We've got an events company that runs card tables at trade fairs. They want a robot arm on its own stand that deals playing cards to the public, eight hours a day. They run the machines themselves and pay for every repair, so their fitter has to be able to change a joint on site with hand tools, and a gearbox should last 10,000 hours of dealing. Plan on 4,000 a year. Between card shows they'll demo other tools, so make it a proper six-axis collaborative arm: 5 kg including the tool, 850 mm reach, 180°/s on every joint, repeating within ±0.1 mm. Each joint should do a full turn either way, so it never has to unwind mid-show.

The tables are 900 mm high and boxed in down to the floor, so the stand has to stay behind the edge. It must lay a card flat 800 mm in from that edge. Visitors stand on the other three sides and need a clear view. They're within reach, so it has to stop safely on contact (ISO/TS 15066). If the power drops, every joint must hold, and staff must be able to free one by hand. Drinks get spilled: IP54. The whole thing stays under 55 kg; bolting to the floor is allowed.

It runs off our existing control box: 48 V, 12 A, one cable, stop button on the pendant. The tool face is ISO 9409-1-50-4-M6. The arm must also fit our standard base plates: four M8 on a 132 mm circle, two 8 mm pins 120 mm apart. We have machining, presswork, welding, finishing and electronics assembly here, and the usual suppliers for castings, forgings, mouldings, extrusions, sheet, rubber, springs, gears, motors and sensors.

---

**What the table and the load ask**

Lifting 5 kg sizes the drives; a card weighs 2 g. With the arm stretched level and the load 70 mm off the tool face, the payload's lever about the shoulder is 1.01 m: 5 × 9.81 × 1.01 = 50 N m. The arm's own links bring this to about 113 N m, an estimate still to be measured. At wrist 1 the payload alone gives 5 × 9.81 × 0.197 = 9.7 N m.

The arm has a 425 mm upper arm and a 392.2 mm forearm. From shoulder to last wrist axis it stretches to 425 + 392.2 + 99.7 = 917 mm, so the elbow is still bent at 850 mm.

**Getting over a boxed-in table**

The floor plate's front edge lies 112 mm ahead of the mounting face's middle, and the face is 900 mm up.

| Choice | Option | Result at the brief's limits |
|---|---|---|
| Base | Upright foot | Lays a card 808 mm past the edge at best, straight ahead with the arm fully stretched |
| | Hung from a frame | Frame stands in the visitors' view |
| | **Foot leaning 45° to the table** | 906 mm past the edge |
| Drives | Motors in the base, belts in the arm | 150 N m on a 72 mm pulley pulls 4.2 kN, and changing a joint means tensioning belts again |
| | **A motor in each joint** | Only wires pass the joints |
| Gearing | Planetary, 3 arcmin play | 0.74 mm at 850 mm reach |
| | **Strain wave, 101 to 1** | No tooth play to speak of |
| Stand | Loose, with ballast | About 48 kg of extra ballast |
| | **Four M12 floor anchors** | Stays within the mass limit |

The lean has a price. An upright base axis carries no gravity torque; this one holds about 113 × sin 45° = 80 N m.

**Six joints from two sizes**

Base, shoulder and elbow share one joint; the wrists share a smaller one, with a longer housing at wrist 2. In each, a frameless motor, reducer, brake and drive board sit round a hollow shaft.

| | Large | Small |
|---|---|---|
| Gravity load | about 113 N m | about 10 N m |
| Reducer, rated / cycle average / peak | 67 / 108 / 157 N m | 7.8 / 11 / 28 N m |
| Peak allowed at the joint | 150 N m | 28 N m |
| Motor × 101, before losses | 1.25 → 126 N m | 0.25 → 25 N m |
| Motor speed available | 3,100 rpm | 5,000 rpm |

180°/s is 30 rpm, so each motor needs 3,030 rpm. Crossed rollers in the reducer carry the link's tilting load. Thin ball bearings carry only the shaft.

The T-shaped housings are cast. Reducer pilot and stator seat are bored from one mouth in one chucking, which protects the motor's 0.6 mm air gap. The large side port has a 9 mm wall behind its neck and four gussets. Its stress is estimated at 46 MPa for 113 N m and 62 MPa at peak; unaged, the casting would bear 55 MPa over a long life and yield at 90. This is to be tested. The peak exceeds that long-life figure and a cracked port drops the arm, so these housings are heat-treated to T6, good for about 90 MPa over a long life.

The upper tube is Ø86 × 3.5. At its bored end, 150 N m gives 9.6 MPa, so stiffness decides rather than strength. Its flanges are bonded over 25 mm, each with a dowel in a keyway that sets the joint axes parallel.

**Seams a fitter can open**

The five large seams each close with two clamp halves and two M5 screws. Nineteen face teeth carry the torque on both flanks. The twentieth is left out, so a seam closes in one position only. The forearm's elbow seam has eight radial M4 screws and each wrist seam six M3: 28 N m on six screws at 33 mm radius is 141 N each.

Rubber bands cover all ten seams. On the turning ones a band presses an acetal slide ring onto the housing.

**Holding when the power drops**

A spring lifts a pin into the path of a three-armed ring on the motor shaft. The ring is squeezed between bronze washers and slips at 1.47 N m: × 101 = 148 N m at a large joint, above the load and below the reducer's peak. Small joints slip at 0.23 × 101 = 23 N m. With power on, a solenoid holds the pin down with 4 N against the spring's 2.5 N. Its plunger stands out above the cover plate, so with the cap off a finger frees the joint.

**Picking one card**

Fingers can't get under a card on a deck, so a bought vacuum gripper lifts it with one 15 mm cup, rated 6 N, on a 50 mm pipe. A six-axis force sensor sits behind the tool face.

**How the pieces are made**

| Pieces | Material | Process, and what it asks |
|---|---|---|
| Housings, elbow | A356 | Gravity die casting, large housings then heat-treated to T6; 1.2 mm stock on machined faces |
| Foot, tube and forearm flanges, wrist flanges, end plates, locking rings, tool housing | 6061-T6 | Turned from tube |
| Tool flange | 6061-T6 | Turned from bar |
| Arm tubes | 6061-T6 | Drawn, ends bored and keyed |
| Clamp halves | 7075-T6 | Parted from half-round extrusion, turned |
| Shafts, brake pins | 42CrMo4 | Turned, ground; pins hardened |
| Brake rings, friction washers, cover plates | Spring steel, phosphor bronze, 5052-H32 | Blanked flat |
| Brake springs | Spring steel | Coiled |
| Caps | PC-ABS | Injection moulded, 2.5° draft |
| Cable guides, slide rings | Acetal | Injection moulded |
| Seam bands | NBR | Compression moulded |
| Wire bushes, gaskets, clamp seals | NBR, foam | Die-cut from sheet |
| Drive and tool boards | FR4 | Assembled boards |
| Pedestal | S235 | Laser-cut plates and sawn tube, welded; head plate drilled afterwards in a jig |

At 4,000 arms a year there are 12,000 large housings, enough to keep a permanent mould busy. Reducers, motors, bearings, encoders, solenoids, force sensor, connectors, fasteners and gripper are bought.

**Wires through turning joints**

A 48 V pair and a bus pair run from board to board through the hollow shafts, bored 26 and 14 mm. Above the foot, each twisting length is held by a slit bush at one end and a tie at the other, so the plugs don't twist; in the foot the wires still run untied, so the base's twist reaches the base connector's pins, and a tie must be added there. The wrists and tool hang on a 6.3 A fuse of their own.

**Building and repairing**

Each joint is built as a module: the stator is glued into the housing, then come the reducer with shaft and rotor, the brake, the board and the cover. The foot goes on the pedestal, then joints and tubes outward, each harness plugged in while its seam is open. Caps go on, the bands are rolled over the seams, and the gripper is latched on last. To change a joint, the fitter takes the caps off, rolls back the bands, opens the seams on either side a hand's width, cuts the ties and unplugs the harnesses.

**Check against the brief**

- Reach 850 mm: met, 917 mm available. Card 800 mm past the edge: met, 906 mm. Stand behind the edge: met, as below table height nothing passes the floor plate's front.
- 5 kg: met for short moves, to 70 mm off the tool face. The gripper and changer use about 1 kg of it. Missed as continuous work at full stretch: 113 N m exceeds the reducer's 67 rated and 108 average, and the roughly 100 N m that the motor can drive continuously. The base and wrist 1 also go over their reducers' rated torque there, and wrist 2 does with the tool held out level to one side. The large joints need a bigger reducer and a motor that carries this load at 3,030 rpm, the wrists a bigger reducer. Their sizes are still to be worked out: heavier joints add to the load, and 6.4 kg is left.
- 180°/s: met by the wrists, with 5,000 rpm against 3,030. Not shown on the large joints: 3,100 rpm leaves 2%, which winding tolerance and voltage drop can use up, and full load and reach ask for more than the rated torque. The bigger motors must be wound with both counted. Lifting 113 N m at that speed takes 355 W before losses, so 48 V × 12 A can't feed two large joints doing so together. The controller slows the joints to keep their draw within 12 A.
- A full turn either way: met by the three wrists while the gripper is held clear of wrist 1 and the forearm. Missed at the elbow, where the wrist meets the upper arm at about 160°. Missed at base and shoulder too: they have no stops, but on this stand the shoulder housing and the upper arm meet the table. The controller halts these three joints short of contact: the elbow at 150° either way, or sooner where wrist 3 or the gripper is turned toward the upper arm, the base after 20° left or 200° right, and the shoulder wherever the pose brings the upper arm near the table. It keeps their force within ISO/TS 15066 wherever less than a hand's room is left: straight ahead, the shoulder housing stands only 56 mm above the table, and a left turn of about 25° would set it down there, as its cap's edge, 192 mm out from the leaning base axis, would sink 192 × sin 25° × sin 45° = 57 mm. At 20° it sinks 46 mm, which leaves 10 mm. Can the buyer's shows run within those ranges?
- ±0.1 mm, IP54, contact safety: to be tested.
- 10,000 hours, eight a day: not shown. Stretched out with only the gripper, the shoulder carries about 113 − 50 + 10 = 73 N m, over the reducer's rated 67. Its life has to be worked out from the dealing cycle's torque and speed, then tested along with the motor's heat. Regular work at full load and reach will shorten gearbox life.
- Contact sensing at full load: missed. 5 kg weighs 49 N and the sensor's range is 50 N, so a fully loaded arm saturates it when it accelerates. A wider range has still to be worked out from load, acceleration and permitted contact force, at some cost in fine touch.
- Holding: met by design, after each joint drops by up to 120° / 101 = 1.2° from rest. At 850 mm reach that is 18 mm from the shoulder alone, and about 30 mm with elbow and wrist 1; the contact safety test must cover a hand beneath. Slip torque is set joint by joint. Hand release: missed with the cap on, as its screws must come out first. Each cap needs a sealed button over the plunger, behind a hole too narrow for a visitor's finger; its seat, travel and seal have still to be worked out. A freed shoulder lets the arm fall, so staff must hold it while they press the button with a pen.
- Joint change with hand tools: met, with hex keys, a T10 key and cutters; the time is to be tested.
- Mass under 55 kg: met, about 48.6 kg, with the pedestal's share estimated.
- Clear view: met, as the stand keeps to the fourth side. Tool face: met, four M6 and a 6 mm pin hole on a 50 mm circle. Base pattern: met, four M8 on 132 mm and two 8 mm pins 120 mm apart. Supply: met within the power limit above, by one cable; the pendant's stop button cuts the 48 V, and the pins catch.
- 4,000 a year: the processes suit it; not costed.

The bigger drives, the wider force sensor, the release buttons and the foot's cable tie aren't in the model that follows yet. The force sensor, release buttons and contact safety test hold up its release to the public; the bigger drives hold up its sale as a 5 kg arm, and the life test any promise of 10,000 hours.

design.py (build123d, millimetres) builds the pieces and their assembly, and ends with product, the parts list, where each made piece names the folder of its shop programs. Its other words: bodies: what moves as one, the first standing still; joins: how the copies of a body hold; joints: a tree, each at 0 in the pose drawn; stops: copies that meet at the end of a range; couples: gears, screws, belts and cables; springs: their two ends; cables: drawn only; order: each copy with the way it comes from, and how far; show: about six seconds of the product at work; stands: false if it is held, hung or bolted down; mounted: what a wall, door or bench holds; yearly: how many are made in a year; spec: the ratings, loads, sizes and flows of such a product; drives: what moves each axis; tools: tool points with their payload. Part 1 of 3:

FILE: design.py
"""Six-axis collaborative arm (5 kg, 850 mm) on a slanted pedestal, dealing cards with a vacuum gripper."""

import functools
from math import asin, cos, degrees, hypot, radians, sin, sqrt, tan
from types import SimpleNamespace

from build123d import *


# ---------------------------------------------------------------- axes and pose
SHOULDER_HEIGHT = 162.5  # mounting face to J2
SHOULDER_OFFSET = 137.8  # J1 to the upper tube
UPPER_ARM = 425
ELBOW_OFFSET = 131.2  # upper tube back to the forearm
FOREARM = 392.2
WRIST_1_OFFSET = 126.7  # forearm to J5
WRIST_2_OFFSET = 99.7  # J4 to J6
TOOL_OFFSET = 99.6  # J5 to the tool face

STAND_HEIGHT = 900  # floor to the middle of the mounting face
STAND_TILT = 45
SHOULDER_LEAN = 8  # upper arm back from J1
ELBOW_BEND = 73
WRIST_1_TURN = 270 - (STAND_TILT - SHOULDER_LEAN + ELBOW_BEND)  # J5 level
WRIST_2_TURN = 90  # tool plumb

# ---------------------------------------------------------------- fits and threads
PRESS, CAM_PRESS = 0.0035, 0.014  # interference a side: the middle of k5 under a bearing, and under the wave generator's hub
PLAY, GEAR_PLAY = 0.04, 0.005  # pilot clearance a side; the closer one keeps the wave generator within 0.02 of the gear's axis
BOND, RETAIN = 0.04, 0.012  # glue line between machined faces, and retaining compound round a bearing
TUBE_BOND, TUBE_SKIM = 0.06, 0.5  # epoxy line in a tube's end, which is bored so much wider a side
DOWEL_TIGHT, DOWEL_FREE, DOWEL_SLIP = 0.02, 0.03, 0.02  # a dowel's hole under or over its size; the last where it carries torque
DOWEL_D, DOWEL, DOWEL_HOLE = 3, 8, 4.5  # they clock the tube ends, the wrist flanges and the force sensor
LEAD = 0.4  # lead-in chamfer
STOCK = 1.2  # on the machined faces of castings and sawn blanks
PITCH = {2: 0.4, 2.5: 0.45, 3: 0.5, 4: 0.7, 5: 0.8, 6: 1, 7.3: 1, 8: 1.25, 16: 1.5}
CLEAR = {2: 2.4, 3: 3.4, 4: 4.5, 5: 5.5, 6: 6.6}
HEAD_ROOM = {3: 6.2, 5: 8.8}
SPOT_FACE, POST_THREAD, HUB_THREAD, SPIGOT_THREAD = 8.5, 7.5, 6.5, 10
ENCODER_LEAD, LEAD_NOTCH, PLUG_HOLE = 1.5, 3.2, 8  # the lead lies in a notch of the reducer's rim, and its plug passes the housing's hole

# ---------------------------------------------------------------- clamped seam (z = 0 on the toothed faces, +z toward the ridged one)
SEAM_AT = SHOULDER_OFFSET / 2  # from the crossing of the axes, at output and side port alike
SEAM_R = 58
SEAM_FLANGE_R, SEAM_NECK_R, SEAM_BORE_R = 46, 41, 36
SEAM_RIM, SEAM_FLANK = 2, 20  # flange thickness at its edge, and its flank's angle
SEAM_ROOT = SEAM_RIM + (SEAM_FLANGE_R - SEAM_NECK_R) * tan(radians(SEAM_FLANK))
SEAM_SHOULDER, SEAM_PILOT = 6.2, 8
# A large housing's side port sees 41 MPa for each 100 N m, so 62 at peak; unaged, the casting would bear only 55 MPa for ever, so it is heat-treated to T6.
NECK_ROUND, PORT_WALL, GUSSET = 1, 9, 5  # both corners of the neck, the wall behind it, and its gussets
TEETH, TOOTH_HIGH, TOOTH_TIP = 20, 1.2, 4.8
TOOTH_TURNS, TOOTH_PRESS = [360 * k / TEETH for k in range(1, TEETH)], 0.007  # one tooth is left out, so that a seam closes in one position only
RIDGE_R, RIDGE_HIGH, RIDGE_ROOT = 39.5, TOOTH_HIGH - 0.1, TOOTH_TIP / 2 + TOOTH_HIGH + TOOTH_PRESS  # both flanks bear, so the seam has no backlash
CLAMP_WIDE, CLAMP_R, CLAMP_BORE_R, CLAMP_GROOVE_R, CLAMP_GAP = 11, 57, 41.8, 46.6, 1.2
CLAMP_SCREW_AT, CLAMP_SEAT, CLAMP_SCREW, CLAMP_THREAD = 51.8, 6.5, 16, 10.5
CLAMP_END, JACK_THREAD = 55.8, 5  # the flat beside each head; a screw in the crown's thread pushes a half off its flanges
FOAM_R, FOAM_THICK = (50, 56), 1
BAND_THICK, BAND_STRETCH = 1, 0.012  # a flat ring is moulded so much smaller than its seat
BAND_LIP, BAND_SQUEEZE = 0.4, 0.2  # its edge is a lip, which presses the slide ring onto the housing

# ---------------------------------------------------------------- screwed seams (z = 0 on the collar's end)
WRIST_SEAM = SimpleNamespace(r=38, bore=33, wide=7, screws=6, d=3, length=8, sink=6)
ELBOW_SEAM = SimpleNamespace(r=48, bore=42, wide=11, screws=8, d=4, length=12, sink=9)
ODD_SCREW = 8  # one screw stands so many degrees out of step, so that a seam closes in one position only

# ---------------------------------------------------------------- joints (origin where the axes cross, +z to the cap, +x to the side port; radii, and heights along z)
LARGE = SimpleNamespace(
    name="Large", r=59, wall=3.5, port_r=SEAM_R, blend=6, mouth=-62, slide_r=52.5, rim=38.5, rim_slope=21,
    cap_top=68, cap_slope=4, cap_round=10, cap_wall=2.2, bead=2, post_at=49.5, posts=(50, 140, 220, 310),
    # reducer, size 25
    gear_r=55, seat=-24, plate_under=-28, ring_top=-31, ring_under=-55, race_r=41, roller=3.5, pitch_r=31.8, mesh=(-64, -54),
    bolt_at=51, bolts=12, bolt_d=4, bolt_length=40, bulkhead=10, track=(-61, -57),
    # motor and shaft
    stator_r=35, gap_r=25.5, stack=(-15, 3), winding=5, stator_rim=2, rotor_r=17, sleeve=4, deck=6, phase_wire=1.8,
    low_bearing=(50, 65, 7), low_at=-76, top_bearing=(35, 47, 7), top_at=-34, collar_r=27, cam_r=21, neck_r=19.5, tail_r=15, bore_r=13,
    # brake, encoder and electrics
    pin_at=43, washer_r=21, star_r=21, lug_r=41.6, lug_root=9, lug_blend=12, lock_r=21, code_r=(17.5, 22), board_r=54, cover_r=35, socket_at=44, riser_at=50, guide_r=12, guide_wall=1.5,
    ribs=(30, 120, 180, 240, 330), phase_turn=165, link_wire=1.8, link_bay=5.6,
    sockets={"port": (19, "Link"), "axis": (341, "Link"), "motor": (190, "Large motor"), "brake": (112, "Brake"), "encoder": (258, "Sensor"),
             "port bus": (34, "Bus"), "axis bus": (326, "Bus"), "wrists": (292, "Wrist link")},
    waves=4, wave_thick=0.6, preload=280, rated=67, peak=150)
SMALL = SimpleNamespace(
    name="Small", r=38.5, wall=3, port_r=WRIST_SEAM.r, blend=5, mouth=-52, slide_r=33.3, rim=23.5, rim_slope=25,
    cap_top=54, cap_slope=3, cap_round=8, cap_wall=1.8, bead=2, post_at=30, posts=(60, 180, 300),
    # reducer, size 14
    gear_r=35, seat=-22, plate_under=-25, ring_top=-27.4, ring_under=-41.5, race_r=25, roller=2, pitch_r=17.8, mesh=(-47, -40),
    bolt_at=32, bolts=8, bolt_d=3, bolt_length=25, bulkhead=6, track=(-47, -43.5),
    # motor and shaft
    stator_r=25, gap_r=17.5, stack=(-15, -7), winding=4, stator_rim=1.6, rotor_r=9.5, sleeve=3.5, deck=-4.5, phase_wire=1.4,
    low_bearing=(25, 32, 4), low_at=-56, top_bearing=(20, 27, 4), top_at=-28, collar_r=13.6, cam_r=12, neck_r=11, tail_r=8.5, bore_r=7,
    # brake, encoder and electrics
    pin_at=28.5, washer_r=12, star_r=12, lug_r=26.3, lug_root=5, lug_blend=4, lock_r=13, code_r=(10.5, 14), board_r=34.3, cover_r=18, socket_at=26.5, riser_at=32.5, guide_r=6.4, guide_wall=1,
    ribs=(135, 225), phase_turn=240, link_wire=1.5, link_bay=4.5,
    sockets={"port": (20, "Wrist link"), "axis": (340, "Wrist link"), "motor": (207, "Motor"), "brake": (122, "Brake"), "encoder": (253, "Sensor"),
             "port bus": (39, "Bus"), "axis bus": (321, "Bus")},
    waves=3, wave_thick=0.4, preload=75, rated=7.8, peak=28)
RATIO = 101  # 202 teeth in the output ring, 200 on the fixed flexspline
PLATE_PILOT, DIAPHRAGM_AT = 1.2, (1.6, 2.1)  # below the end plate's face
AIR_GAP, SLOTS, POLES = 0.6, 18, 16
SMALL_OUTPUT = 53.4  # crossing of the axes to the next collar's end
SHORT_PORT, LONG_PORT = WRIST_2_OFFSET - SMALL_OUTPUT, WRIST_1_OFFSET - SMALL_OUTPUT
SMALL_FACE, SMALL_PILOT_R, FLANGE_SCREWS, FLANGE_SCREW_AT, FLANGE_SEAT = -50, 18.6, 6, 21.8, -55  # the small reducer's output
CAP_DRAFT, CAP_FLOOR, BEAD_HIGH, PANEL_WIDE, PANEL_TURN, PANEL_TOP = 2.5, 2.2, 3, 17, 33, 32
CROWN_R, CROWN_FALL = 36, 10  # a large cap's flat top, and the slope of the shoulder round it
CAP_GAP, CAP_SKIRT = 0.7, 0.5  # the cap's bead stands so far off the rim, and so far out from the gasket
GASKET_THICK, GASKET_FITTED = 3, 2
SLIDE_LIP, SLIDE_PLAY = 1.1, 0.3

PIN_TURN, READER_TURN, LOCK_TURN = 90, 270, -16  # round the axis from the side port
# Above the housing's deck, in both sizes
BRAKE_SHOULDER, SPACER, WASHER, STAR, WAVE, WAVE_FREE, LOCK_BASE, CODE_HIGH = 5, 1, 0.76, 1.52, 1.5, 1.8, 6, 4
LOCK_AT = BRAKE_SHOULDER + 2 * SPACER + 2 * WASHER + STAR + WAVE
LOCK_PITCH, SPANNER_HOLE, SPANNER_TURNS = 0.5, (2.5, 3), (120, 240)  # the locking ring is a nut, set by a hook spanner
LUGS, LUG_TIP, LUG_CORNER = 3, 3, 0.8
PIN_D, PIN_SHANK, PIN_HEAD_D, PIN_HEAD, PIN_NECK_D, PIN_TOP, PIN_STROKE, PIN_HOLE = 5, 10, 8, 6, 2, 11, 2.5, 15
PIN_SHOULDER, PIN_ROUND = 2.5, 0.5  # the head's underside stays so far over the guide, so that the round under it can't wedge there
PIN_BUSH_D, PIN_BUSH = 8, 12  # DIN 179, in large joints
SPRING_D, SPRING_WIRE, SPRING_COILS, SPRING_FREE = 4.4, 0.35, 7, 12.5  # 2.5 N with the pin down, 1.6 N with it up; pin and plunger weigh 0.06 N
SOLENOID_D, SOLENOID_HIGH, NOSE_D, NOSE = 13, 22, 6, 5
PLUNGER_D, PLUNGER_AT, ROD_D, ROD_TAIL = 6, (-19, -11), 2.5, 1.5
FENCE_THICK, FENCE_HIGH, TIE_AT = 3.5, 18, 14  # a post between the brake ring and the link wires, which are tied to it
TIE_WIDE, TIE_THICK, TIE_HEAD = 2.5, 1, 4
STANDOFFS, BOARD, COVER = (25, 12, 10), 1.6, 1.52
BOARD_AT = STANDOFFS[0]
COVER_AT = BOARD_AT + BOARD + STANDOFFS[1]
CAP_SEAT = COVER_AT + COVER + STANDOFFS[2]
SOCKETS = {"Link": (5.2, 10.2, 16, 5), "Wrist link": (6.3, 6, 13, 2.5), "Bus": (4.3, 5.8, 7.3, 1.25), "Large motor": (5.3, 12, 16, 3.5),
           "Motor": (5, 12.7, 12, 3), "Brake": (3, 4, 6, 1), "Sensor": (3, 8, 6, 1)}  # radial, across, high with the plug, pitch
SOCKET_PINS = {"Link": (2, 1.8), "Large motor": (3, 1.9)}  # how many, and their holes in the board
WIRE_GAP = 0.2
BUSH_THICK, BUSH_SQUEEZE, BUSH_SLIT = 3, 0.4, 0.7  # squeezed by the guide's cup, slot and slit close on the wires

# ---------------------------------------------------------------- foot, tubes and elbow
FOOT_R, FOOT_SKIRT, FOOT_CONE, FOOT_ROOM_R = 74.5, 20, 80, 52
FOOT_HIGH = SHOULDER_HEIGHT - SEAM_AT
FOOT_BOLT_AT, FOOT_HOLE, FOOT_PAD, POCKET_R, POCKET_FLARE, FOOT_PIN_AT = 66, 8.5, 20, 8, 35, 60
FOOT_BOLTS, FOOT_PIN, FOOT_SLOT, POCKET_AT = (4, 45), (8, 9), 1, SEAM_R + POCKET_R + 0.5  # the second pin's seat is a slot, so much longer than wide
FOOT_SEAL_R, FOOT_SEAL_DEEP = FOOT_ROOM_R + 2.4, 1.6  # O-ring 104 x 2 under the foot
INLET_AT, INLET_FLAT = 13.5, 71  # the base connector stands on an open flat, where a spanner or socket reaches it
UPPER_TUBE_R, UPPER_WALL, UPPER_FLARE = 43, 3.5, (9, 24)
FORE_TUBE_R, FORE_WALL, FORE_FLARE, FORE_END = 37.5, 3, (3, 14), 3
LAP = 25  # bonded length in each tube end
UPPER_SEAT_R, FORE_SEAT_R = UPPER_TUBE_R - UPPER_WALL + TUBE_SKIM, FORE_TUBE_R - FORE_WALL + TUBE_SKIM
KEY_AT, KEY_PROUD, KEYWAY, KEYWAY_DEEP, KEYWAY_CORNER = 2.6, 1.1, 4.6, 1.5, 0.8  # a dowel in each lap runs into a keyway of the tube
UPPER_KEY_TURN, FORE_KEY_TURN = 0, 90
ELBOW_FACE, ELBOW_PORT, ELBOW_WALL = ELBOW_OFFSET - SEAM_AT, 71, 4
UPPER_TUBE = UPPER_ARM - 2 * (SEAM_AT + UPPER_FLARE[1])
FORE_TUBE = FOREARM - ELBOW_PORT - FORE_FLARE[1] - FORE_END - SHORT_PORT

# ---------------------------------------------------------------- tool end (z = 0 on the tool face, +z toward the wrist, +x to the socket)
TOOL_R, TOOL_RECESS_R, TOOL_RECESS, TOOL_BOLT_AT, TOOL_PIN, TOOL_THICK = 31.5, 15.75, 6.2, 25, 6, 13  # ISO 9409-1-50-4-M6
INSERT_D, INSERT, INSERT_AT, INSERT_THREAD = 7.3, 8, 0.25, 9  # wire thread inserts M6 x 9, DIN 8140, as fitted in their blind holes
BRACKET = (6.5, TOOL_OFFSET - SMALL_OUTPUT)
SENSOR_R, SENSOR_TOP, SENSOR_HUB_AT, SENSOR_RIM_AT, RIM_SEAT, WEB_BORE_R = 32, 21, 19.5, 28, 23, 19
TOOL_WEB, TOOL_BOARD_AT, TOOL_BOARD_R, TOOL_BOARD_SCREW_AT = 25.5, 28, 28, 23
SOCKET_AT, SOCKET_FLAT, SOCKET_FLAT_WIDE = 28, 36, 14
TOOL_BOLTS, HUB_SCREWS, RIM_SCREWS, TOOL_BOARD_SCREWS = (4, 45), (4, 20), (6, 30), (4, 45)  # how many, and the first one's turn
SENSOR_LEAD_AT, SENSOR_LEAD_HOLE, TOOL_LEAD_BAY = (0, -12), 4, 10
FLANGE_DOWEL_TURN, HUB_DOWEL_TURN, RIM_DOWEL_TURN = 210, 165, 180
FLANGE_SLOT = 0.4  # the pilot centres a wrist flange, and its dowel's seat is a radial slot, so much longer than wide
TOOL_TIE_AT, TOOL_BUSH, TIE_HOLE = -6, (8, 4.6), 3  # the link wires are tied to the tool board in a rubber bush
TOOL_LINK_AT, PEG_AT, PEG_HOLE = (-20, 1), 2.5, 1.7  # the link socket on the tool board, and its two pegs
CHANGER_R, CHANGER_LIP, CHANGER_HIGH, CHANGER_SPIGOT_R = 35.5, 4, 13.6, 32
GRIPPER_TOP, GRIPPER_SEAM, GRIPPER_WAIST, GRIPPER_SOLE, GRIPPER_FACE = -23, -45, -77, -96, -106
GRIPPER_WIDE, GRIPPER_NARROW, GRIPPER_CORNER = 100, 90, 12
PORT_THREAD, PORT_PITCH, PORT_CIRCLE = 9.73, 0.907, 25  # G1/8
PIPE_D, PIPE, CUP_D, CUP = 12, 50, 15, 11
CUP_BARB = ((2, -4.75), (2.57, -4.75), (2, -6.15))  # keeps the cup on its fitting
CARD, CARD_OFF = (88, 63, 0.3), (33, 15)

# ---------------------------------------------------------------- pedestal
COLUMN, COLUMN_WALL, COLUMN_CORNER, COLUMN_Y = (120, 100), 5, 7, 38
COLUMN_BACK = COLUMN_Y + COLUMN[1] / 2
STAND_PLATE, FLOOR_PLATE, ANCHOR_AT = 12.7, 300, 125
HEAD_WIDE, HEAD_FRONT, HEAD_BACK = 130, 57, 117
COLUMN_TOP = STAND_HEIGHT + COLUMN_Y * tan(radians(STAND_TILT)) - STAND_PLATE / cos(radians(STAND_TILT))  # on its centre line
WINDOW, WINDOW_AT, NOTCH_R, NOTCH_AT = (72, 230), 529, 38, 858  # the window's lower end
KNOB_AT, CLIP_AT = (72, 550), (-56, 748)
CABLE_D, CLIP_WIDE, CLIP_BAND, CLIP_BEND, CLIP_HOLE, CLIP_SCREW_AT, CLIP_END = 9, 12, 0.8, 1.5, 5.3, 13, 19  # P-clip 9 x 12
LINER, LINER_WIDE, LINER_RUN, LINER_ARC = 1.5, 14.4, 5.03, 283
CLIP_EYE, CLIP_LEGS = CABLE_D / 2 + LINER + CLIP_BAND, 2 * CLIP_BAND + 0.2
CHEEK_AT, CHEEK_THICK, CHEEK_BEND, CHEEK_FOOT, CHEEK_R = 108, 4.76, 5, (872, 922), 20
BAR_AT, BAR_D, BAR_WALL, GRIP_D, GRIP = (170, 933), 22, 2, 29, 86
BAR = 2 * (CHEEK_AT + GRIP - 3)

UP, DOWN = (Align.CENTER, Align.CENTER, Align.MIN), (Align.CENTER, Align.CENTER, Align.MAX)
TO_X, FLIP = Rot(0, 90, 0), Rot(180, 0, 0)
CLAMP_CROWN = Pos(0, CLAMP_R, 0) * Rot(-90, 0, 0)


# ================================================================ sketches and features
def polar(r, turn, z=0):
    return (r * cos(radians(turn)), r * sin(radians(turn)), z)


def spread(count, start=0):
    return [start + 360 * k / count for k in range(count)]


def broken(points):
    """A closed outline's points; a positive third number breaks that corner by so much."""
    out = []
    for k, (r, z, *edge) in enumerate(points):
        cut = max([0, *edge])
        for q in (points[k - 1], points[(k + 1) % len(points)]) if cut else ():
            step = cut / hypot(q[0] - r, q[1] - z)
            out.append((r + (q[0] - r) * step, z + (q[1] - z) * step))
        out += [] if cut else [(r, z)]
    return out


def spin(points, mode=Mode.ADD, axis=Axis.Z):
    """Revolves an outline of (radius, height) about Z or X; a negative third number rounds that corner."""
    with BuildSketch(Plane.XZ if axis == Axis.Z else Plane.ZX) as outline:
        with BuildLine():
            Polyline(*broken(points), close=True)
        make_face()
        for r, z, *edge in points:
            if edge and edge[0] < 0:
                fillet(outline.vertices().sort_by_distance((r, z, 0))[0], -edge[0])
    revolve(outline.sketch, axis, mode=mode)


def turned(points):
    with BuildPart() as part:
        spin(points)
    return part.part


def ring(inner, outer, low, high):
    return [(inner, low), (outer, low), (outer, high), (inner, high)]


def lifted(points, by):
    return [(r, z + by, *edge) for r, z, *edge in points]


def drilled(d, depth):
    """A hole down from each current location."""
    Cylinder(d / 2, depth, align=DOWN, mode=Mode.SUBTRACT)


def tapped(d, depth):
    """A blind thread down from each current location, drilled two pitches deeper."""
    drilled(d, depth)
    drilled(d - PITCH[d], depth + 2 * PITCH[d])


def slanted(height, slope):
    """A plane through the axis at that height, rising toward the side port."""
    return Plane(Pos(0, 0, height) * Rot(0, -slope, 0))


def wires_wide(s):
    """The three link wires side by side."""
    return 3 * s.link_wire + 2 * WIRE_GAP


def plug_hole(s):
    return Pos(polar(s.gear_r - PLUG_HOLE / 2 - 0.5, READER_TURN, s.seat)) * FLIP


def bolt_turns(s):
    return spread(s.bolts, 180 / s.bolts)


def seam_screws(seam):
    """Where the heads of a screwed seam lie, each with its z pointing outward."""
    first, *others = spread(seam.screws, 180 / seam.screws)
    return [Rot(0, 0, turn) * Pos(seam.r - BAND_THICK - 0.3, 0, -seam.wide / 2) * TO_X for turn in (first + ODD_SCREW, *others)]


def collar_holes(seam, place):
    shank, deep = CLEAR[seam.d] / 2, seam.bore - seam.r
    hole = turned([(0, deep), (shank, deep), (shank, shank - seam.sink / 2), (seam.sink / 2 + 1.4, 1.4), (0, 1.4)])
    with Locations(*[place * head * Rot(0, 0, 45) for head in seam_screws(seam)]):
        add(hole, mode=Mode.SUBTRACT)


def spigot_threads(seam, depth, blind=False):
    with Locations(*seam_screws(seam)):
        (tapped if blind else drilled)(seam.d, depth)


def face_teeth(ridges):
    """The radial grooves of a clamped seam, or the ridges that fill them."""
    high, root = (RIDGE_HIGH, RIDGE_ROOT) if ridges else (TOOTH_HIGH, TOOTH_TIP / 2 + TOOTH_HIGH)
    with BuildPart() as teeth:
        with BuildSketch(*[Plane(Rot(0, 0, turn) * Plane.YZ.offset(SEAM_BORE_R - 1).location) for turn in TOOTH_TURNS]):
            Polygon((-root, 0), (high - root, -high), (root - high, -high), (root, 0), align=None)
        extrude(amount=SEAM_FLANGE_R - SEAM_BORE_R + 2)
        if ridges:
            spin(ring(RIDGE_R, SEAM_FLANGE_R, -high, 0), Mode.INTERSECT)
    return teeth.part


def clamp_neck():
    """A grooved clamp flange from its shoulder to its face."""
    return [(SEAM_NECK_R, -SEAM_SHOULDER, -NECK_ROUND), (SEAM_NECK_R, -SEAM_ROOT, -NECK_ROUND), (SEAM_FLANGE_R, -SEAM_RIM), (SEAM_FLANGE_R, 0)]


def clamp_end_cut():
    """What the lathe takes off a casting's clamped end."""
    return [(SEAM_R + 2, -SEAM_SHOULDER), *clamp_neck(), (SEAM_BORE_R, 0, LEAD), (SEAM_BORE_R, -SEAM_PILOT - 1), (0, -SEAM_PILOT - 1), (0, 5), (SEAM_R + 2, 5)]


def collar_cut(seam):
    """What the lathe takes off a casting's screwed end."""
    return [(seam.r + 2, -seam.wide), (seam.r - BAND_THICK, -seam.wide), (seam.r - BAND_THICK, 0), (seam.bore, 0, LEAD), (seam.bore, -seam.wide), (0, -seam.wide), (0, 5), (seam.r + 2, 5)]


# ================================================================ housings and caps
@functools.cache
def housing_skin(name, port):
    """The outside of a joint housing as cast."""
    s = LARGE if name == "Large" else SMALL
    with BuildPart() as skin:
        spin(ring(0, s.r, s.mouth - STOCK - 10, s.cap_top + 10))
        Cylinder(s.port_r, port + 10, rotation=(0, 90, 0), align=UP)
        fillet(skin.edges().filter_by(GeomType.BSPLINE), s.blend)
        split(bisect_by=slanted(s.rim, s.rim_slope), keep=Keep.BOTTOM)
        split(bisect_by=Plane.XY.offset(s.mouth - STOCK))
        split(bisect_by=Plane.YZ.offset(port + STOCK), keep=Keep.BOTTOM)
        if s is LARGE:
            spin(ring(SEAM_FLANGE_R + STOCK, s.port_r + 10, port - SEAM_SHOULDER + STOCK, port + 5), Mode.SUBTRACT, Axis.X)
    return skin.part


@functools.cache
def housing_room(name, port):
    """The hollow of a joint housing as cast, running out through its three mouths."""
    s = LARGE if name == "Large" else SMALL
    inner, floor = s.r - s.wall, s.seat + s.bulkhead
    with BuildPart() as room:
        spin([(0, s.mouth - 10), (s.gear_r - STOCK, s.mouth - 10), (s.gear_r - STOCK, s.seat - STOCK), (s.stator_r - STOCK, s.seat - STOCK),
              (s.stator_r - STOCK, s.stack[1] - STOCK), (s.stator_r - s.stator_rim - 0.6, s.stack[1] - STOCK), (s.stator_r - s.stator_rim - 0.6, s.deck),
              (s.stator_r + s.sleeve, s.deck), (s.stator_r + s.sleeve, floor, 1), (inner, floor, 1), (inner, s.cap_top + 10), (0, s.cap_top + 10)])
        with BuildPart():  # the side port
            if s is LARGE:
                spin([(0, 0), (s.port_r - 4, 0), (s.port_r - 4, port - SEAM_SHOULDER - PORT_WALL, -3), (0, port - SEAM_SHOULDER - PORT_WALL)], axis=Axis.X)
                with BuildSketch(Plane.YZ):  # gussets behind the clamp flange
                    with Locations(*[Rot(0, 0, turn) * Pos(SEAM_BORE_R + 12, 0) for turn in (0, 36, 144, 180)]):
                        Rectangle(20, GUSSET)
                extrude(amount=port, mode=Mode.SUBTRACT)
                spin(ring(0, SEAM_BORE_R - STOCK, 0, port + 10), axis=Axis.X)
            else:
                spin([(0, 10), (s.port_r - 4, 10), (s.port_r - 4, port - 13), (WRIST_SEAM.bore - 1.5, port - 9.5), (WRIST_SEAM.bore - 1.5, port + 10), (0, port + 10)], axis=Axis.X)
            spin([(0, s.mouth), (s.r - 0.2, s.mouth), (s.r - 0.2, floor + 2), (inner - 3, floor + 2), (inner - 3, s.cap_top), (0, s.cap_top)], Mode.SUBTRACT)
        with BuildSketch(Plane.XY.offset(floor - 1)):  # posts for the board and the brake pin
            with Locations(*[Rot(0, 0, turn) * Pos((s.stator_r + 1 + s.r) / 2, 0) for turn in (*s.posts, PIN_TURN)]):
                Rectangle(s.r - s.stator_r - 1, 8)
            if s is LARGE:
                with Locations(polar(s.pin_at, PIN_TURN)):
                    Circle(PIN_BUSH_D / 2 + 3)
        extrude(amount=s.deck + STOCK - floor + 1, mode=Mode.SUBTRACT)
        with BuildSketch(Plane.XY.offset(floor - 1)):  # ribs that lead the motor's heat to the skin
            with Locations(*[Rot(0, 0, turn) * Pos((s.stator_r + 1 + s.r) / 2, 0) for turn in s.ribs]):
                Rectangle(s.r - s.stator_r - 3, 3)
        extrude(amount=s.deck - 2 - floor, mode=Mode.SUBTRACT)
        with Locations((s.riser_at - (s.link_wire + FENCE_THICK) / 2, 0, floor - 1)):  # the link wires' fence
            Box(FENCE_THICK, wires_wide(s) + 1, s.deck + FENCE_HIGH - floor + 1, align=UP, mode=Mode.SUBTRACT)
    return room.part


def housing_bore(s):
    """Reducer pilot and stator seat, from the mouth inward, cut in one chucking."""
    return [(s.gear_r, s.mouth, LEAD), (s.gear_r, s.seat), (s.stator_r + BOND, s.seat, LEAD), (s.stator_r + BOND, s.stack[1]),
            (s.stator_r - s.stator_rim + 0.5, s.stack[1]), (s.stator_r - s.stator_rim + 0.5, s.deck + 2)]


def housing(s, port):
    with BuildPart() as part:
        add(housing_skin(s.name, port))
        add(housing_room(s.name, port), mode=Mode.SUBTRACT)
        spin([(0, s.mouth - 5), (s.r + 20, s.mouth - 5), (s.r + 20, s.mouth), *housing_bore(s), (0, s.deck + 2)], Mode.SUBTRACT)
        if s is LARGE:
            spin(lifted(clamp_end_cut(), port), Mode.SUBTRACT, Axis.X)
            add(Pos(port, 0, 0) * TO_X * face_teeth(False), mode=Mode.SUBTRACT)
        else:
            spin(lifted(collar_cut(WRIST_SEAM), port), Mode.SUBTRACT, Axis.X)
            collar_holes(WRIST_SEAM, Pos(port, 0, 0) * TO_X)
        with Locations(*[Pos(polar(s.bolt_at, turn, s.seat)) * FLIP for turn in bolt_turns(s)]):
            tapped(s.bolt_d, s.bulkhead + 1.5)
        with Locations(plug_hole(s)):
            drilled(PLUG_HOLE, s.deck - s.seat)  # the output encoder's lead
        with Locations(*[polar(s.post_at, turn, s.deck) for turn in s.posts]):
            Cylinder(SPOT_FACE / 2, 3, align=UP, mode=Mode.SUBTRACT)  # spot faces
            tapped(3, POST_THREAD)
        with Locations(polar(s.pin_at, PIN_TURN, s.deck)):
            Cylinder(SPOT_FACE / 2, 3, align=UP, mode=Mode.SUBTRACT)
            drilled(PIN_D, PIN_HOLE)
            if s is LARGE:
                drilled(PIN_BUSH_D - DOWEL_TIGHT, PIN_BUSH)
                with Locations((0, 0, -PIN_BUSH)):  # the drill's point
                    Cone(0, PIN_BUSH_D / 2 - 0.1, 0.3 * PIN_BUSH_D, align=DOWN, mode=Mode.SUBTRACT)
    return part.part


def make_large_housing():
    return housing(LARGE, SEAM_AT)


def make_small_housing():
    return housing(SMALL, SHORT_PORT)


def make_long_housing():
    return housing(SMALL, LONG_PORT)


def cap_dome(s, less=0):
    """A cap's rounded body, carried on below its rim."""
    lean = tan(radians(CAP_DRAFT))
    low, high, r = s.rim - 40, s.cap_top + 10, s.r + 0.3 - less
    with BuildPart() as dome:
        with Locations((s.r * tan(radians(s.rim_slope)) * lean, 0, low)):
            Cone(r + (s.rim - low) * lean, r - (high - s.rim) * lean, high - low, align=UP)
        top = slanted(s.cap_top - less, s.cap_slope)
        if s is LARGE:
            crown = turned([(0, 0), (CROWN_R, 0), (CROWN_R + s.r, -s.r * tan(radians(CROWN_FALL))), (CROWN_R + s.r, -2 * s.r), (0, -2 * s.r)])
            add(top.location * Rot(0, 0, 180) * crown, mode=Mode.INTERSECT)
        else:
            split(bisect_by=top, keep=Keep.BOTTOM)
        fillet(dome.edges().filter_by(GeomType.BSPLINE if s is LARGE else GeomType.ELLIPSE), s.cap_round - less)
    return dome.part


def cap_room(s):
    """The inside of a cap with the gasket's rebate, less its screw bosses."""
    seat = s.deck + CAP_SEAT
    with BuildPart() as room:
        add(cap_dome(s, s.cap_wall))
        for turn in s.posts:
            for z, wide in ((seat, 10), (seat + 20, 11.4)):
                with BuildSketch(Plane.XY.offset(z)):
                    with Locations(Rot(0, 0, turn) * Pos(s.post_at + 6, 0)):
                        SlotCenterToCenter(12, wide)
            loft(ruled=True, mode=Mode.SUBTRACT)
        with BuildPart():
            spin(ring(0, s.r + CAP_SKIRT, s.rim - 40, s.cap_top))
            split(bisect_by=slanted(s.rim, s.rim_slope).offset(GASKET_FITTED), keep=Keep.BOTTOM)
    return room.part


def cap_body(s):
    """The outside of a cap, with its screw recesses."""
    with BuildPart() as part:
        add(cap_dome(s))
        if s is SMALL:  # two raised panels on the tall side
            with BuildPart():
                for turn in (180 - PANEL_TURN, 180 + PANEL_TURN):
                    with BuildSketch(Plane(Rot(0, 0, turn) * Plane.YZ.offset(s.r - 6).location)):
                        Trapezoid(PANEL_WIDE + 2, PANEL_TOP, 88, align=(Align.CENTER, Align.MIN))
                    extrude(amount=12)
                add(cap_dome(s, -0.7), mode=Mode.INTERSECT)
        with BuildPart():  # the bead along the rim
            for rise, r in ((0, s.r + s.bead), (BEAD_HIGH - 1, s.r + s.bead - 0.1), (BEAD_HIGH + 0.5, s.r - 0.5)):
                with BuildSketch(Plane(Pos(0, 0, rise + CAP_GAP / cos(radians(s.rim_slope))) * slanted(s.rim, s.rim_slope).location)):
                    Ellipse(r / cos(radians(s.rim_slope)), r)
            loft(ruled=True)
        split(bisect_by=slanted(s.rim, s.rim_slope).offset(CAP_GAP))
        with Locations(*[polar(s.post_at, turn, s.deck + CAP_SEAT + CAP_FLOOR) for turn in s.posts]):
            Cone(3.3, 4, 20, align=UP, mode=Mode.SUBTRACT)
            drilled(CLEAR[3], CAP_FLOOR)
    return part.part


def cap(s):
    with BuildPart() as part:
        add(cap_body(s))
        add(cap_room(s), mode=Mode.SUBTRACT)
    return part.part


def gasket_axes(s):
    return [(r / cos(radians(s.rim_slope)), r) for r in (s.r, s.r - 3)]


def cap_gasket(s):
    with BuildPart() as part:
        with BuildSketch():
            Ellipse(*gasket_axes(s)[0])
            Ellipse(*gasket_axes(s)[1], mode=Mode.SUBTRACT)
        extrude(amount=GASKET_THICK)
    return part.part


def slide_ring_outline(s):
    """The next link's flat ring presses it onto the housing's mouth and runs on it, which seals the seam."""
    return [(s.slide_r, -SLIDE_LIP), (s.r - 0.3, -SLIDE_LIP), (s.r - 0.3, 0), (s.gear_r - SLIDE_PLAY, 0), (s.gear_r - SLIDE_PLAY, 2, 0.3), (s.slide_r, 2)]


def flat_ring_outline(r, wide):
    """The elbow's seam doesn't turn, and its ring has no lip."""
    inner, lip = (r - BAND_THICK) * (1 - BAND_STRETCH), SLIDE_PLAY + BAND_SQUEEZE
    return [(inner, -wide), (r, -wide), *([(r, 0)] if r == ELBOW_SEAM.r else [(r, lip), (r - BAND_LIP, lip), (r - BAND_THICK, 0)]), (inner, 0)]


def make_large_flat_ring():
    return turned(flat_ring_outline(SEAM_R, CLAMP_WIDE / 2 + SEAM_SHOULDER))


def make_elbow_flat_ring():
    return turned(flat_ring_outline(ELBOW_SEAM.r, ELBOW_SEAM.wide))


def make_small_flat_ring():
    return turned(flat_ring_outline(WRIST_SEAM.r, WRIST_SEAM.wide))


# ================================================================ clamps
def clamp_groove():
    """The vee that draws two flanges together, from one lip to the other."""
    half = lambda r: SEAM_RIM + (SEAM_FLANGE_R - r) * tan(radians(SEAM_FLANK))
    return [(CLAMP_BORE_R, half(CLAMP_BORE_R)), (CLAMP_GROOVE_R, half(CLAMP_GROOVE_R)), (CLAMP_GROOVE_R, -half(CLAMP_GROOVE_R)), (CLAMP_BORE_R, -half(CLAMP_BORE_R))]


def clamp_half(threaded):
    with BuildPart() as part:
        spin(ring(CLAMP_BORE_R, CLAMP_R, -CLAMP_WIDE / 2, CLAMP_WIDE / 2))
        spin(clamp_groove(), Mode.SUBTRACT)
        split(bisect_by=Plane.ZX.offset(CLAMP_GAP / 2))
        ends = [Rot(0, turn, 0) * Pos(CLAMP_SCREW_AT, 0, 0) * Rot(-90, 0, 0) for turn in (0, 180)]
        if threaded:
            with Locations(*[end * Pos(0, 0, CLAMP_GAP / 2) * FLIP for end in ends]):
                tapped(5, CLAMP_THREAD)
        else:
            with Locations(*[end * Pos(0, 0, CLAMP_SEAT) for end in ends]):  # counterbores for the heads
                drilled(CLEAR[5], CLAMP_SEAT)
                Cylinder(HEAD_ROOM[5] / 2, CLAMP_R, align=UP, mode=Mode.SUBTRACT)
                with Locations((CLAMP_END - CLAMP_SCREW_AT, 0)):  # no feather edge where they break out
                    Box(10, 2 * CLAMP_WIDE, CLAMP_R, align=(Align.MIN, Align.CENTER, Align.MIN), mode=Mode.SUBTRACT)
        with Locations(CLAMP_CROWN):
            drilled(JACK_THREAD, CLAMP_R - CLAMP_BORE_R + 1)
    return part.part


def make_bored_clamp_half():
    return clamp_half(False)


def make_tapped_clamp_half():
    return clamp_half(True)


def make_clamp_seal():
    with BuildPart() as part:
        spin(ring(*FOAM_R, 0, FOAM_THICK))
        split(bisect_by=Plane.ZX.offset(CLAMP_GAP / 2))
    return part.part


# ================================================================ inside a joint, all
def shaft_thread(s):
    """From the shaft's end down, with a millimetre to spare for setting the brake."""
    return s.deck + LOCK_AT + LOCK_BASE + CODE_HIGH, s.deck + LOCK_AT + LOCK_BASE - 1


def shaft_outline(s):
    low, top = s.low_bearing[0] / 2 + PRESS, s.top_bearing[0] / 2 + PRESS
    end, brake = shaft_thread(s)[0], s.deck + BRAKE_SHOULDER
    return [(low, s.low_at, LEAD), (low, s.low_at + s.low_bearing[2]), (s.collar_r, s.low_at + s.low_bearing[2]), (s.collar_r, s.mesh[0]),
            (s.cam_r + CAM_PRESS, s.mesh[0]), (s.cam_r + CAM_PRESS, s.mesh[1], LEAD), (s.neck_r, s.mesh[1]), (s.neck_r, s.top_at),
            (top, s.top_at), (top, s.stack[0] - 2, 0.2), (s.rotor_r - PLAY, s.stack[0] - 2), (s.rotor_r - PLAY, brake, 0.2),
            (s.tail_r - PLAY, brake), (s.tail_r - PLAY, end, LEAD), (s.bore_r, end, 0.3),
            (s.bore_r, s.low_at + 1.5 * (low - 3.5 - s.bore_r)), (low - 3.5, s.low_at)]


def end_plate_outline(s):
    """Its pilot, turned with the bearing seat, centres it in the flexspline's rim."""
    seat, lip, pilot = s.top_bearing[1] / 2 + RETAIN, s.top_at + s.top_bearing[2], s.race_r + 2 - GEAR_PLAY
    return [(seat + 3, s.top_at, LEAD), (seat + 3, s.plate_under - PLATE_PILOT), (pilot, s.plate_under - PLATE_PILOT, 0.3), (pilot, s.plate_under),
            (s.gear_r - 0.2, s.plate_under), (s.gear_r - 0.2, s.seat, 0.6),
            (seat - 1.2, s.seat), (seat - 1.2, lip), (seat, lip), (seat, s.top_at, LEAD)]


def reducer_holes(s):
    with Locations(*[polar(s.bolt_at, turn, s.seat) for turn in bolt_turns(s)]):
        drilled(CLEAR[s.bolt_d], 50)
    with BuildSketch(Plane.XY.offset(s.seat)) as notch:
        with Locations(Rot(0, 0, READER_TURN) * Pos(s.riser_at + 5, 0)):
            SlotCenterToCenter(10, LEAD_NOTCH)
    extrude(notch.sketch, amount=-50, mode=Mode.SUBTRACT)


def end_plate(s):
    with BuildPart() as part:
        spin(end_plate_outline(s))
        reducer_holes(s)
    return part.part


def star_outline(s):
    """The brake ring's corners with their radii: three tapered arms, and the hub's round between them. The arms are the springs that stop the ring's own turning."""
    tip, root, between = s.lug_r, s.lug_root / 2, 180 / LUGS  # the tips pass inside the pin's neck and the corners of the standoffs
    leaves = degrees(asin((root + s.lug_blend) / (s.star_r + s.lug_blend))) + 4
    foot = (s.star_r - root * sin(radians(leaves))) / cos(radians(leaves))
    arm = [(foot, -root, s.lug_blend), (tip, -LUG_TIP / 2, LUG_CORNER), (tip, LUG_TIP / 2, LUG_CORNER), (foot, root, s.lug_blend),
           (*polar(s.star_r / cos(radians(between - leaves)), between)[:2], s.star_r)]
    return [(*tuple((Rot(0, 0, turn) * Pos(x, y)).position)[:2], r) for turn in spread(LUGS) for x, y, r in arm]


def brake_ring(s):
    with BuildPart() as part:
        with BuildSketch() as outline:
            Polygon(*[(x, y) for x, y, _ in star_outline(s)], align=None)
            for x, y, r in star_outline(s):
                fillet(outline.vertices().sort_by_distance((x, y, 0))[0], r)
            Circle(s.tail_r + 0.1, mode=Mode.SUBTRACT)
        extrude(amount=STAR)
    return part.part


def locking_ring_outline(s):
    top = LOCK_BASE + CODE_HIGH
    return [(s.lock_r, 0, 0.3), (s.lock_r, LOCK_BASE), (s.code_r[0] - BOND, LOCK_BASE), (s.code_r[0] - BOND, top, LEAD), (s.tail_r, top, 0.3), (s.tail_r, 0, LEAD)]


def on_lock_rim(s, turn):
    return Rot(0, 0, turn) * Pos(s.lock_r, 0, LOCK_BASE / 2) * TO_X


def locking_ring(s):
    """Its plain base centres it and takes the set screw; the fine thread is inside the encoder ring's seat."""
    with BuildPart() as part:
        spin(locking_ring_outline(s))
        with Locations(on_lock_rim(s, 0)):
            drilled(3, s.lock_r - s.tail_r + 1)
        with Locations(*[on_lock_rim(s, turn) for turn in SPANNER_TURNS]):
            drilled(*SPANNER_HOLE)
    return part.part


def brake_pin_outline():
    return [(0, -PIN_SHANK), (PIN_D / 2 - 0.025, -PIN_SHANK, 0.3), (PIN_D / 2 - 0.025, PIN_SHOULDER, -PIN_ROUND), (PIN_HEAD_D / 2, PIN_SHOULDER),
            (PIN_HEAD_D / 2, PIN_HEAD, 0.1), (PIN_NECK_D / 2, PIN_HEAD, -PIN_ROUND), (PIN_NECK_D / 2, PIN_TOP, 0.3), (0, PIN_TOP)]


def make_brake_pin():
    return turned(brake_pin_outline())


def make_brake_spring():
    return turned(ring(SPRING_D / 2 - SPRING_WIRE, SPRING_D / 2, 0, PIN_HOLE - PIN_SHANK))


def cable_guide_outline(s):
    """A tapered tube in the hollow shaft; its cup stands on the board, and its lip lines the cover plate's hole."""
    board, cover, w, draft = s.deck + BOARD_AT + BOARD, s.deck + COVER_AT, s.guide_wall, tan(radians(0.55))
    low, top = s.low_at - 1, cover + COVER + 1
    tip, cup = s.guide_r - (board - low) * draft, s.guide_r + w + 0.3
    return [(tip, low), (s.guide_r, board), (cup, board), (cup + 0.2, cover - w), (cup + 1.4, cover - w), (cup + 1.4, cover), (cup + 0.2, cover), (cup + 0.2, top),
            (cup + 0.2 - w, top), (cup - w, board + w), (s.guide_r - w, board + w), (tip - w, low)]


def teardrop(r):
    """A round with one corner, which keys the cable guide in the cover plate."""
    with BuildSketch(mode=Mode.PRIVATE) as outline:
        Rectangle(r, r, align=Align.MIN)
        fillet(outline.vertices().sort_by_distance((r, r, 0))[0], r / 2)
        Circle(r)
    return outline.sketch


def guide_key(s):
    lip = s.guide_r + s.guide_wall + 0.5
    with BuildPart() as key:
        with BuildSketch(Plane.XY.offset(s.deck + COVER_AT)):
            add(teardrop(lip))
            Circle(lip - s.guide_wall / 2, mode=Mode.SUBTRACT)
        extrude(amount=COVER)
    return key.part


def cable_guide(s):
    with BuildPart() as part:
        spin(cable_guide_outline(s))
        add(guide_key(s))
    return part.part


def bush_r(s):
    return s.guide_r + 0.3 + BUSH_SQUEEZE


def wire_bush(s):
    """Slit, so that it goes round the finished harness; it keeps the twist of the link wires away from their plugs."""
    with BuildPart() as part:
        with BuildSketch():
            Circle(bush_r(s))
            SlotOverall(wires_wide(s), s.link_wire, rotation=90, mode=Mode.SUBTRACT)
            Rectangle(bush_r(s) + 1, BUSH_SLIT, align=(Align.MAX, Align.CENTER), mode=Mode.SUBTRACT)
        extrude(amount=BUSH_THICK)
    return part.part


def cover_hole(s):
    return 2 * (s.guide_r + s.guide_wall + 0.7)


def cover_outline(s):
    """A disc with an arm to each post; the first arm is wide, and carries the solenoid too."""
    root, tip, points = s.cover_r, s.post_at + 4.2, []
    for first, last in ((s.posts[0], PIN_TURN), *zip(s.posts[1:], s.posts[1:])):
        far = [(last, tip, -4.2), (last, tip, SOLENOID_D / 2), (last, root, SOLENOID_D / 2)] if first != last else [(last, root, 5)]
        arm = [(first, root, -5), (first, tip, -4.2), (first, tip, 4.2), *far]
        points += [tuple((Rot(0, 0, turn) * Pos(x, y)).position)[:2] for turn, x, y in arm]
    return points


def cover_screw_holes(s):
    """Diameter and place, for the standoffs and the solenoid's nose."""
    return [*((3.2, polar(s.post_at, turn)[:2]) for turn in s.posts), (NOSE_D + 0.2, polar(s.pin_at, PIN_TURN)[:2])]


def cover_plate(s):
    with BuildPart() as part:
        with BuildSketch() as outline:
            Polygon(*cover_outline(s), align=None)
            fillet(outline.vertices(), 3)
            add(teardrop(cover_hole(s) / 2), mode=Mode.SUBTRACT)
            for d, at in cover_screw_holes(s):
                with Locations(at):
                    Circle(d / 2, mode=Mode.SUBTRACT)
        extrude(amount=COVER)
    return part.part


def board_notches(s):
    """Round bays in a drive board's edge, (turn, centre's radius, radius): link wires, solenoid, phases, encoder lead."""
    return [(0, s.riser_at, s.link_bay), (PIN_TURN, s.pin_at, SOLENOID_D / 2 + 0.6), (s.phase_turn, s.riser_at, 3.6), (READER_TURN, s.riser_at, 1.6)]


def drive_board(s):
    with BuildPart() as part:
        with BuildSketch():
            Circle(s.board_r)
            Circle(s.guide_r + 0.3, mode=Mode.SUBTRACT)
            for turn, at, r in board_notches(s):
                with Locations(Rot(0, 0, turn) * Pos(at + 10, 0)):
                    SlotCenterToCenter(20, 2 * r, mode=Mode.SUBTRACT)
            with Locations(*[polar(s.post_at, turn) for turn in s.posts]):
                Circle(1.6, mode=Mode.SUBTRACT)
            for turn, kind in s.sockets.values():
                if kind in SOCKET_PINS:
                    with Locations(Rot(0, 0, turn) * Pos(s.socket_at, 0)), GridLocations(0, SOCKETS[kind][3], 1, SOCKET_PINS[kind][0]):
                        Circle(SOCKET_PINS[kind][1] / 2, mode=Mode.SUBTRACT)
        extrude(amount=BOARD)
    return part.part


def wrist_flange_outline():
    """The lip stands 0.3 off the bearing, so that the screws never load the shaft's two bearings against each other."""
    seat, lip, low = SMALL.low_bearing[1] / 2 + RETAIN, SMALL.low_at - 0.3, -SMALL_OUTPUT - WRIST_SEAM.wide
    return [(WRIST_SEAM.bore - PLAY, low, 0.6), (WRIST_SEAM.bore - PLAY, SMALL_FACE, LEAD), (SMALL_PILOT_R - GEAR_PLAY, SMALL_FACE), (SMALL_PILOT_R - GEAR_PLAY, SMALL_FACE + 2, LEAD),
            (seat, SMALL_FACE + 2, LEAD), (seat, lip), (seat - 1.2, lip), (seat - 1.2, low, LEAD)]


def make_wrist_flange():
    with BuildPart() as part:
        spin(wrist_flange_outline())
        with Locations(*[polar(FLANGE_SCREW_AT, turn, SMALL_FACE) for turn in spread(FLANGE_SCREWS)]):
            drilled(CLEAR[3], 20)
        with Locations(*[polar(FLANGE_SCREW_AT, turn, FLANGE_SEAT) for turn in spread(FLANGE_SCREWS)]):
            drilled(HEAD_ROOM[3], 20)
        with Locations(polar(FLANGE_SCREW_AT, FLANGE_DOWEL_TURN, SMALL_FACE)):
            drilled(DOWEL_D - DOWEL_TIGHT, DOWEL / 2)
        with Locations((0, 0, -SMALL_OUTPUT)):
            spigot_threads(WRIST_SEAM, SPIGOT_THREAD, blind=True)
    return part.part


def make_large_cap():
    return cap(LARGE)


def make_small_cap():
    return cap(SMALL)


def make_large_cap_gasket():
    return cap_gasket(LARGE)


def make_small_cap_gasket():
    return cap_gasket(SMALL)


def make_large_slide_ring():
    return turned(slide_ring_outline(LARGE))


def make_small_slide_ring():
    return turned(slide_ring_outline(SMALL))


def make_large_shaft():
    return turned(shaft_outline(LARGE))


def make_small_shaft():
    return turned(shaft_outline(SMALL))


def make_large_end_plate():
    return end_plate(LARGE)


def make_small_end_plate():
    return end_plate(SMALL)


def make_large_brake_ring():
    return brake_ring(LARGE)


def make_small_brake_ring():
    return brake_ring(SMALL)


def make_large_friction_washer():
    return turned(ring(LARGE.tail_r + 0.1, LARGE.washer_r, 0, WASHER))


def make_small_friction_washer():
    return turned(ring(SMALL.tail_r + 0.1, SMALL.washer_r, 0, WASHER))


def make_large_locking_ring():
    return locking_ring(LARGE)


def make_small_locking_ring():
    return locking_ring(SMALL)


def make_large_cable_guide():
    return cable_guide(LARGE)


def make_small_cable_guide():
    return cable_guide(SMALL)


def make_large_wire_bush():
    return wire_bush(LARGE)


def make_small_wire_bush():
    return wire_bush(SMALL)


def make_large_cover_plate():
    return cover_plate(LARGE)


def make_small_cover_plate():
    return cover_plate(SMALL)


def make_large_drive_board():
    return drive_board(LARGE)


def make_small_drive_board():
    return drive_board(SMALL)


# ================================================================ foot, tubes and elbow
def foot_outline():
    return [(FOOT_R, 0, 0.6), (FOOT_R, FOOT_SKIRT), (SEAM_R, FOOT_CONE), (SEAM_R, FOOT_HIGH - SEAM_SHOULDER), *lifted(clamp_neck(), FOOT_HIGH),
            (SEAM_BORE_R, FOOT_HIGH, LEAD), (SEAM_BORE_R, FOOT_CONE), (FOOT_ROOM_R, FOOT_CONE, 3), (FOOT_ROOM_R, FOOT_SEAL_DEEP), (FOOT_SEAL_R, FOOT_SEAL_DEEP), (FOOT_SEAL_R, 0, 0.2)]


def make_foot():
    reach = 30
    with BuildPart() as part:
        spin(foot_outline())
        with BuildSketch(*[Plane(Rot(0, 0, turn) * Pos(POCKET_AT, 0, FOOT_PAD)) for turn in spread(*FOOT_BOLTS)]) as pocket:  # flared pockets for the bolts
            apex, half = -POCKET_R / sin(radians(POCKET_FLARE)), reach * tan(radians(POCKET_FLARE))
            Polygon((apex, 0), (apex + reach, -half), (apex + reach, half), align=None)
            fillet(pocket.vertices().sort_by(Axis.X)[0], POCKET_R)
        extrude(amount=FOOT_HIGH, mode=Mode.SUBTRACT)
        with Locations(*[polar(FOOT_BOLT_AT, turn, FOOT_PAD) for turn in spread(*FOOT_BOLTS)]):
            drilled(FOOT_HOLE, FOOT_PAD)
        with BuildSketch():  # seats of the dowels
            with Locations((-FOOT_PIN_AT, 0)):
                Circle((FOOT_PIN[0] + DOWEL_FREE) / 2)
            with Locations((FOOT_PIN_AT, 0)):
                SlotCenterToCenter(FOOT_SLOT, FOOT_PIN[0] + DOWEL_FREE)
        extrude(amount=FOOT_PIN[1], mode=Mode.SUBTRACT)
        split(bisect_by=Plane.ZX.offset(INLET_FLAT), keep=Keep.BOTTOM)
        with Locations(Pos(0, INLET_FLAT, INLET_AT) * Rot(-90, 0, 0)):  # M16 x 1.5 for the base connector
            drilled(16, INLET_FLAT - FOOT_ROOM_R + 2)
        add(Pos(0, 0, FOOT_HIGH) * face_teeth(False), mode=Mode.SUBTRACT)
    return part.part

def lap_key(seat_r, turn, shoulder):
    """Where a lap's dowel stands, with its z pointing outward."""
    return Rot(0, 0, turn) * Pos(seat_r - TUBE_BOND, 0, shoulder + KEY_AT) * TO_X


LAP_KEYS = {"Tube flange": lap_key(UPPER_SEAT_R, UPPER_KEY_TURN, UPPER_FLARE[1]), "Forearm root": lap_key(FORE_SEAT_R, FORE_KEY_TURN, FORE_FLARE[1]),
            "Forearm end": lap_key(FORE_SEAT_R, FORE_KEY_TURN, FORE_END)}


def key_hole(name):
    with Locations(LAP_KEYS[name]):
        drilled(DOWEL_D - DOWEL_TIGHT, DOWEL)


def tube_flange_outline():
    lap, pilot, end = UPPER_SEAT_R - TUBE_BOND, SEAM_BORE_R - PLAY, UPPER_FLARE[1] + LAP
    return [(pilot, -4, LEAD), (pilot, 0), (SEAM_FLANGE_R, 0), (SEAM_FLANGE_R, SEAM_RIM), (SEAM_NECK_R, SEAM_ROOT), (SEAM_NECK_R, CLAMP_WIDE / 2 + 0.3),
            (SEAM_R, CLAMP_WIDE / 2 + 0.3), (SEAM_R, UPPER_FLARE[0]), (UPPER_TUBE_R, UPPER_FLARE[1]), (lap, UPPER_FLARE[1]), (lap, end, 0.6),
            (lap - 3, end), (lap - 3, 10), (SEAM_BORE_R - 3, 4), (SEAM_BORE_R - 3, -4, LEAD)]


def make_tube_flange():
    with BuildPart() as part:
        spin(tube_flange_outline())
        add(face_teeth(True))
        key_hole("Tube flange")
    return part.part


def tube_outline(r, wall, length):
    seat, deep = r - wall + TUBE_SKIM, LAP + 1
    return [(r, 0), (r, length), (seat, length, 0.6), (seat, length - deep), (r - wall, length - deep - 1), (r - wall, deep + 1), (seat, deep), (seat, 0, 0.6)]


def tube(r, wall, length, key_turn):
    """Its two keyways lie in line, which sets the axes at its ends parallel."""
    with BuildPart() as part:
        spin(tube_outline(r, wall, length))
        with BuildSketch(Plane.XY, Plane.XY.offset(length - KEYWAY)):
            with Locations(Rot(0, 0, key_turn) * Pos(r - wall + TUBE_SKIM, 0)):
                RectangleRounded(2 * KEYWAY_DEEP, DOWEL_D + DOWEL_FREE, KEYWAY_CORNER)
        extrude(amount=KEYWAY, mode=Mode.SUBTRACT)
    return part.part


def make_upper_tube():
    return tube(UPPER_TUBE_R, UPPER_WALL, UPPER_TUBE, UPPER_KEY_TURN)


def make_forearm_tube():
    return tube(FORE_TUBE_R, FORE_WALL, FORE_TUBE, FORE_KEY_TURN)


def forearm_root_outline():
    lap, pilot, end = FORE_SEAT_R - TUBE_BOND, ELBOW_SEAM.bore - PLAY, FORE_FLARE[1] + LAP
    return [(pilot, 0.3 - ELBOW_SEAM.wide, 0.6), (pilot, 0), (ELBOW_SEAM.r, 0), (ELBOW_SEAM.r, FORE_FLARE[0]), (FORE_TUBE_R, FORE_FLARE[1]), (lap, FORE_FLARE[1]),
            (lap, end, 0.6), (lap - 2.5, end), (lap - 2.5, 10), (ELBOW_SEAM.bore - 7, 5), (ELBOW_SEAM.bore - 7, 0.3 - ELBOW_SEAM.wide, LEAD)]


def make_forearm_root():
    with BuildPart() as part:
        spin(forearm_root_outline())
        spigot_threads(ELBOW_SEAM, 14)
        key_hole("Forearm root")
    return part.part


def forearm_end_outline():
    lap, pilot, end = FORE_SEAT_R - TUBE_BOND, WRIST_SEAM.bore - PLAY, FORE_END + LAP
    return [(pilot, 0.3 - WRIST_SEAM.wide, LEAD), (pilot, 0), (WRIST_SEAM.r - BAND_THICK, 0), (WRIST_SEAM.r - BAND_THICK + 0.3, SLIDE_PLAY), (WRIST_SEAM.r, SLIDE_PLAY),
            (WRIST_SEAM.r, FORE_END, 0.5), (lap, FORE_END), (lap, end, 0.6), (lap - 2.5, end), (lap - 2.5, 7), (WRIST_SEAM.bore - 5, 2), (WRIST_SEAM.bore - 5, 0.3 - WRIST_SEAM.wide, LEAD)]


def make_forearm_end():
    with BuildPart() as part:
        spin(forearm_end_outline())
        spigot_threads(WRIST_SEAM, SPIGOT_THREAD)
        key_hole("Forearm end")
    return part.part


def elbow_bend(wall):
    """Circles that fan out from the inner corner; their far sides lie on a quarter ellipse."""
    x, z = ELBOW_PORT - ELBOW_SEAM.wide - 0.5, ELBOW_FACE - SEAM_SHOULDER - 0.5
    with BuildPart() as bend:
        for turn in range(0, 91, 15):
            c, n = cos(radians(turn)), sin(radians(turn))
            near = (x - SEAM_R) * c * c + (z - ELBOW_SEAM.r) * n * n
            far = 1 / hypot(c / (x + SEAM_R), n / (z + ELBOW_SEAM.r))
            with BuildSketch(Plane((x - c * (near + far) / 2, 0, z - n * (near + far) / 2), x_dir=(c, 0, n), z_dir=(n, 0, -c))):
                Circle((far - near) / 2 - wall)
        loft()
    return bend.part, x, z


@functools.cache
def elbow_skin():
    bend, x, z = elbow_bend(0)
    with BuildPart() as skin:
        add(bend)
        spin([(0, z), (SEAM_R, z), (SEAM_R, z + 0.5 + STOCK), (SEAM_FLANGE_R + STOCK, z + 0.5 + STOCK), (SEAM_FLANGE_R + STOCK, ELBOW_FACE + STOCK), (0, ELBOW_FACE + STOCK)])
        spin(ring(0, ELBOW_SEAM.r, x, ELBOW_PORT + STOCK), axis=Axis.X)
    return skin.part


@functools.cache
def elbow_room():
    bend, x, z = elbow_bend(ELBOW_WALL)
    with BuildPart() as room:
        add(bend)
        split(bisect_by=Plane.XY.offset(z - 4.5), keep=Keep.BOTTOM)
        split(bisect_by=Plane.YZ.offset(x - 3), keep=Keep.BOTTOM)
        spin(ring(0, SEAM_BORE_R - STOCK, z - 8, ELBOW_FACE + 10))
        spin(ring(0, ELBOW_SEAM.bore - 2, x - 6, ELBOW_PORT + 10), axis=Axis.X)
    return room.part
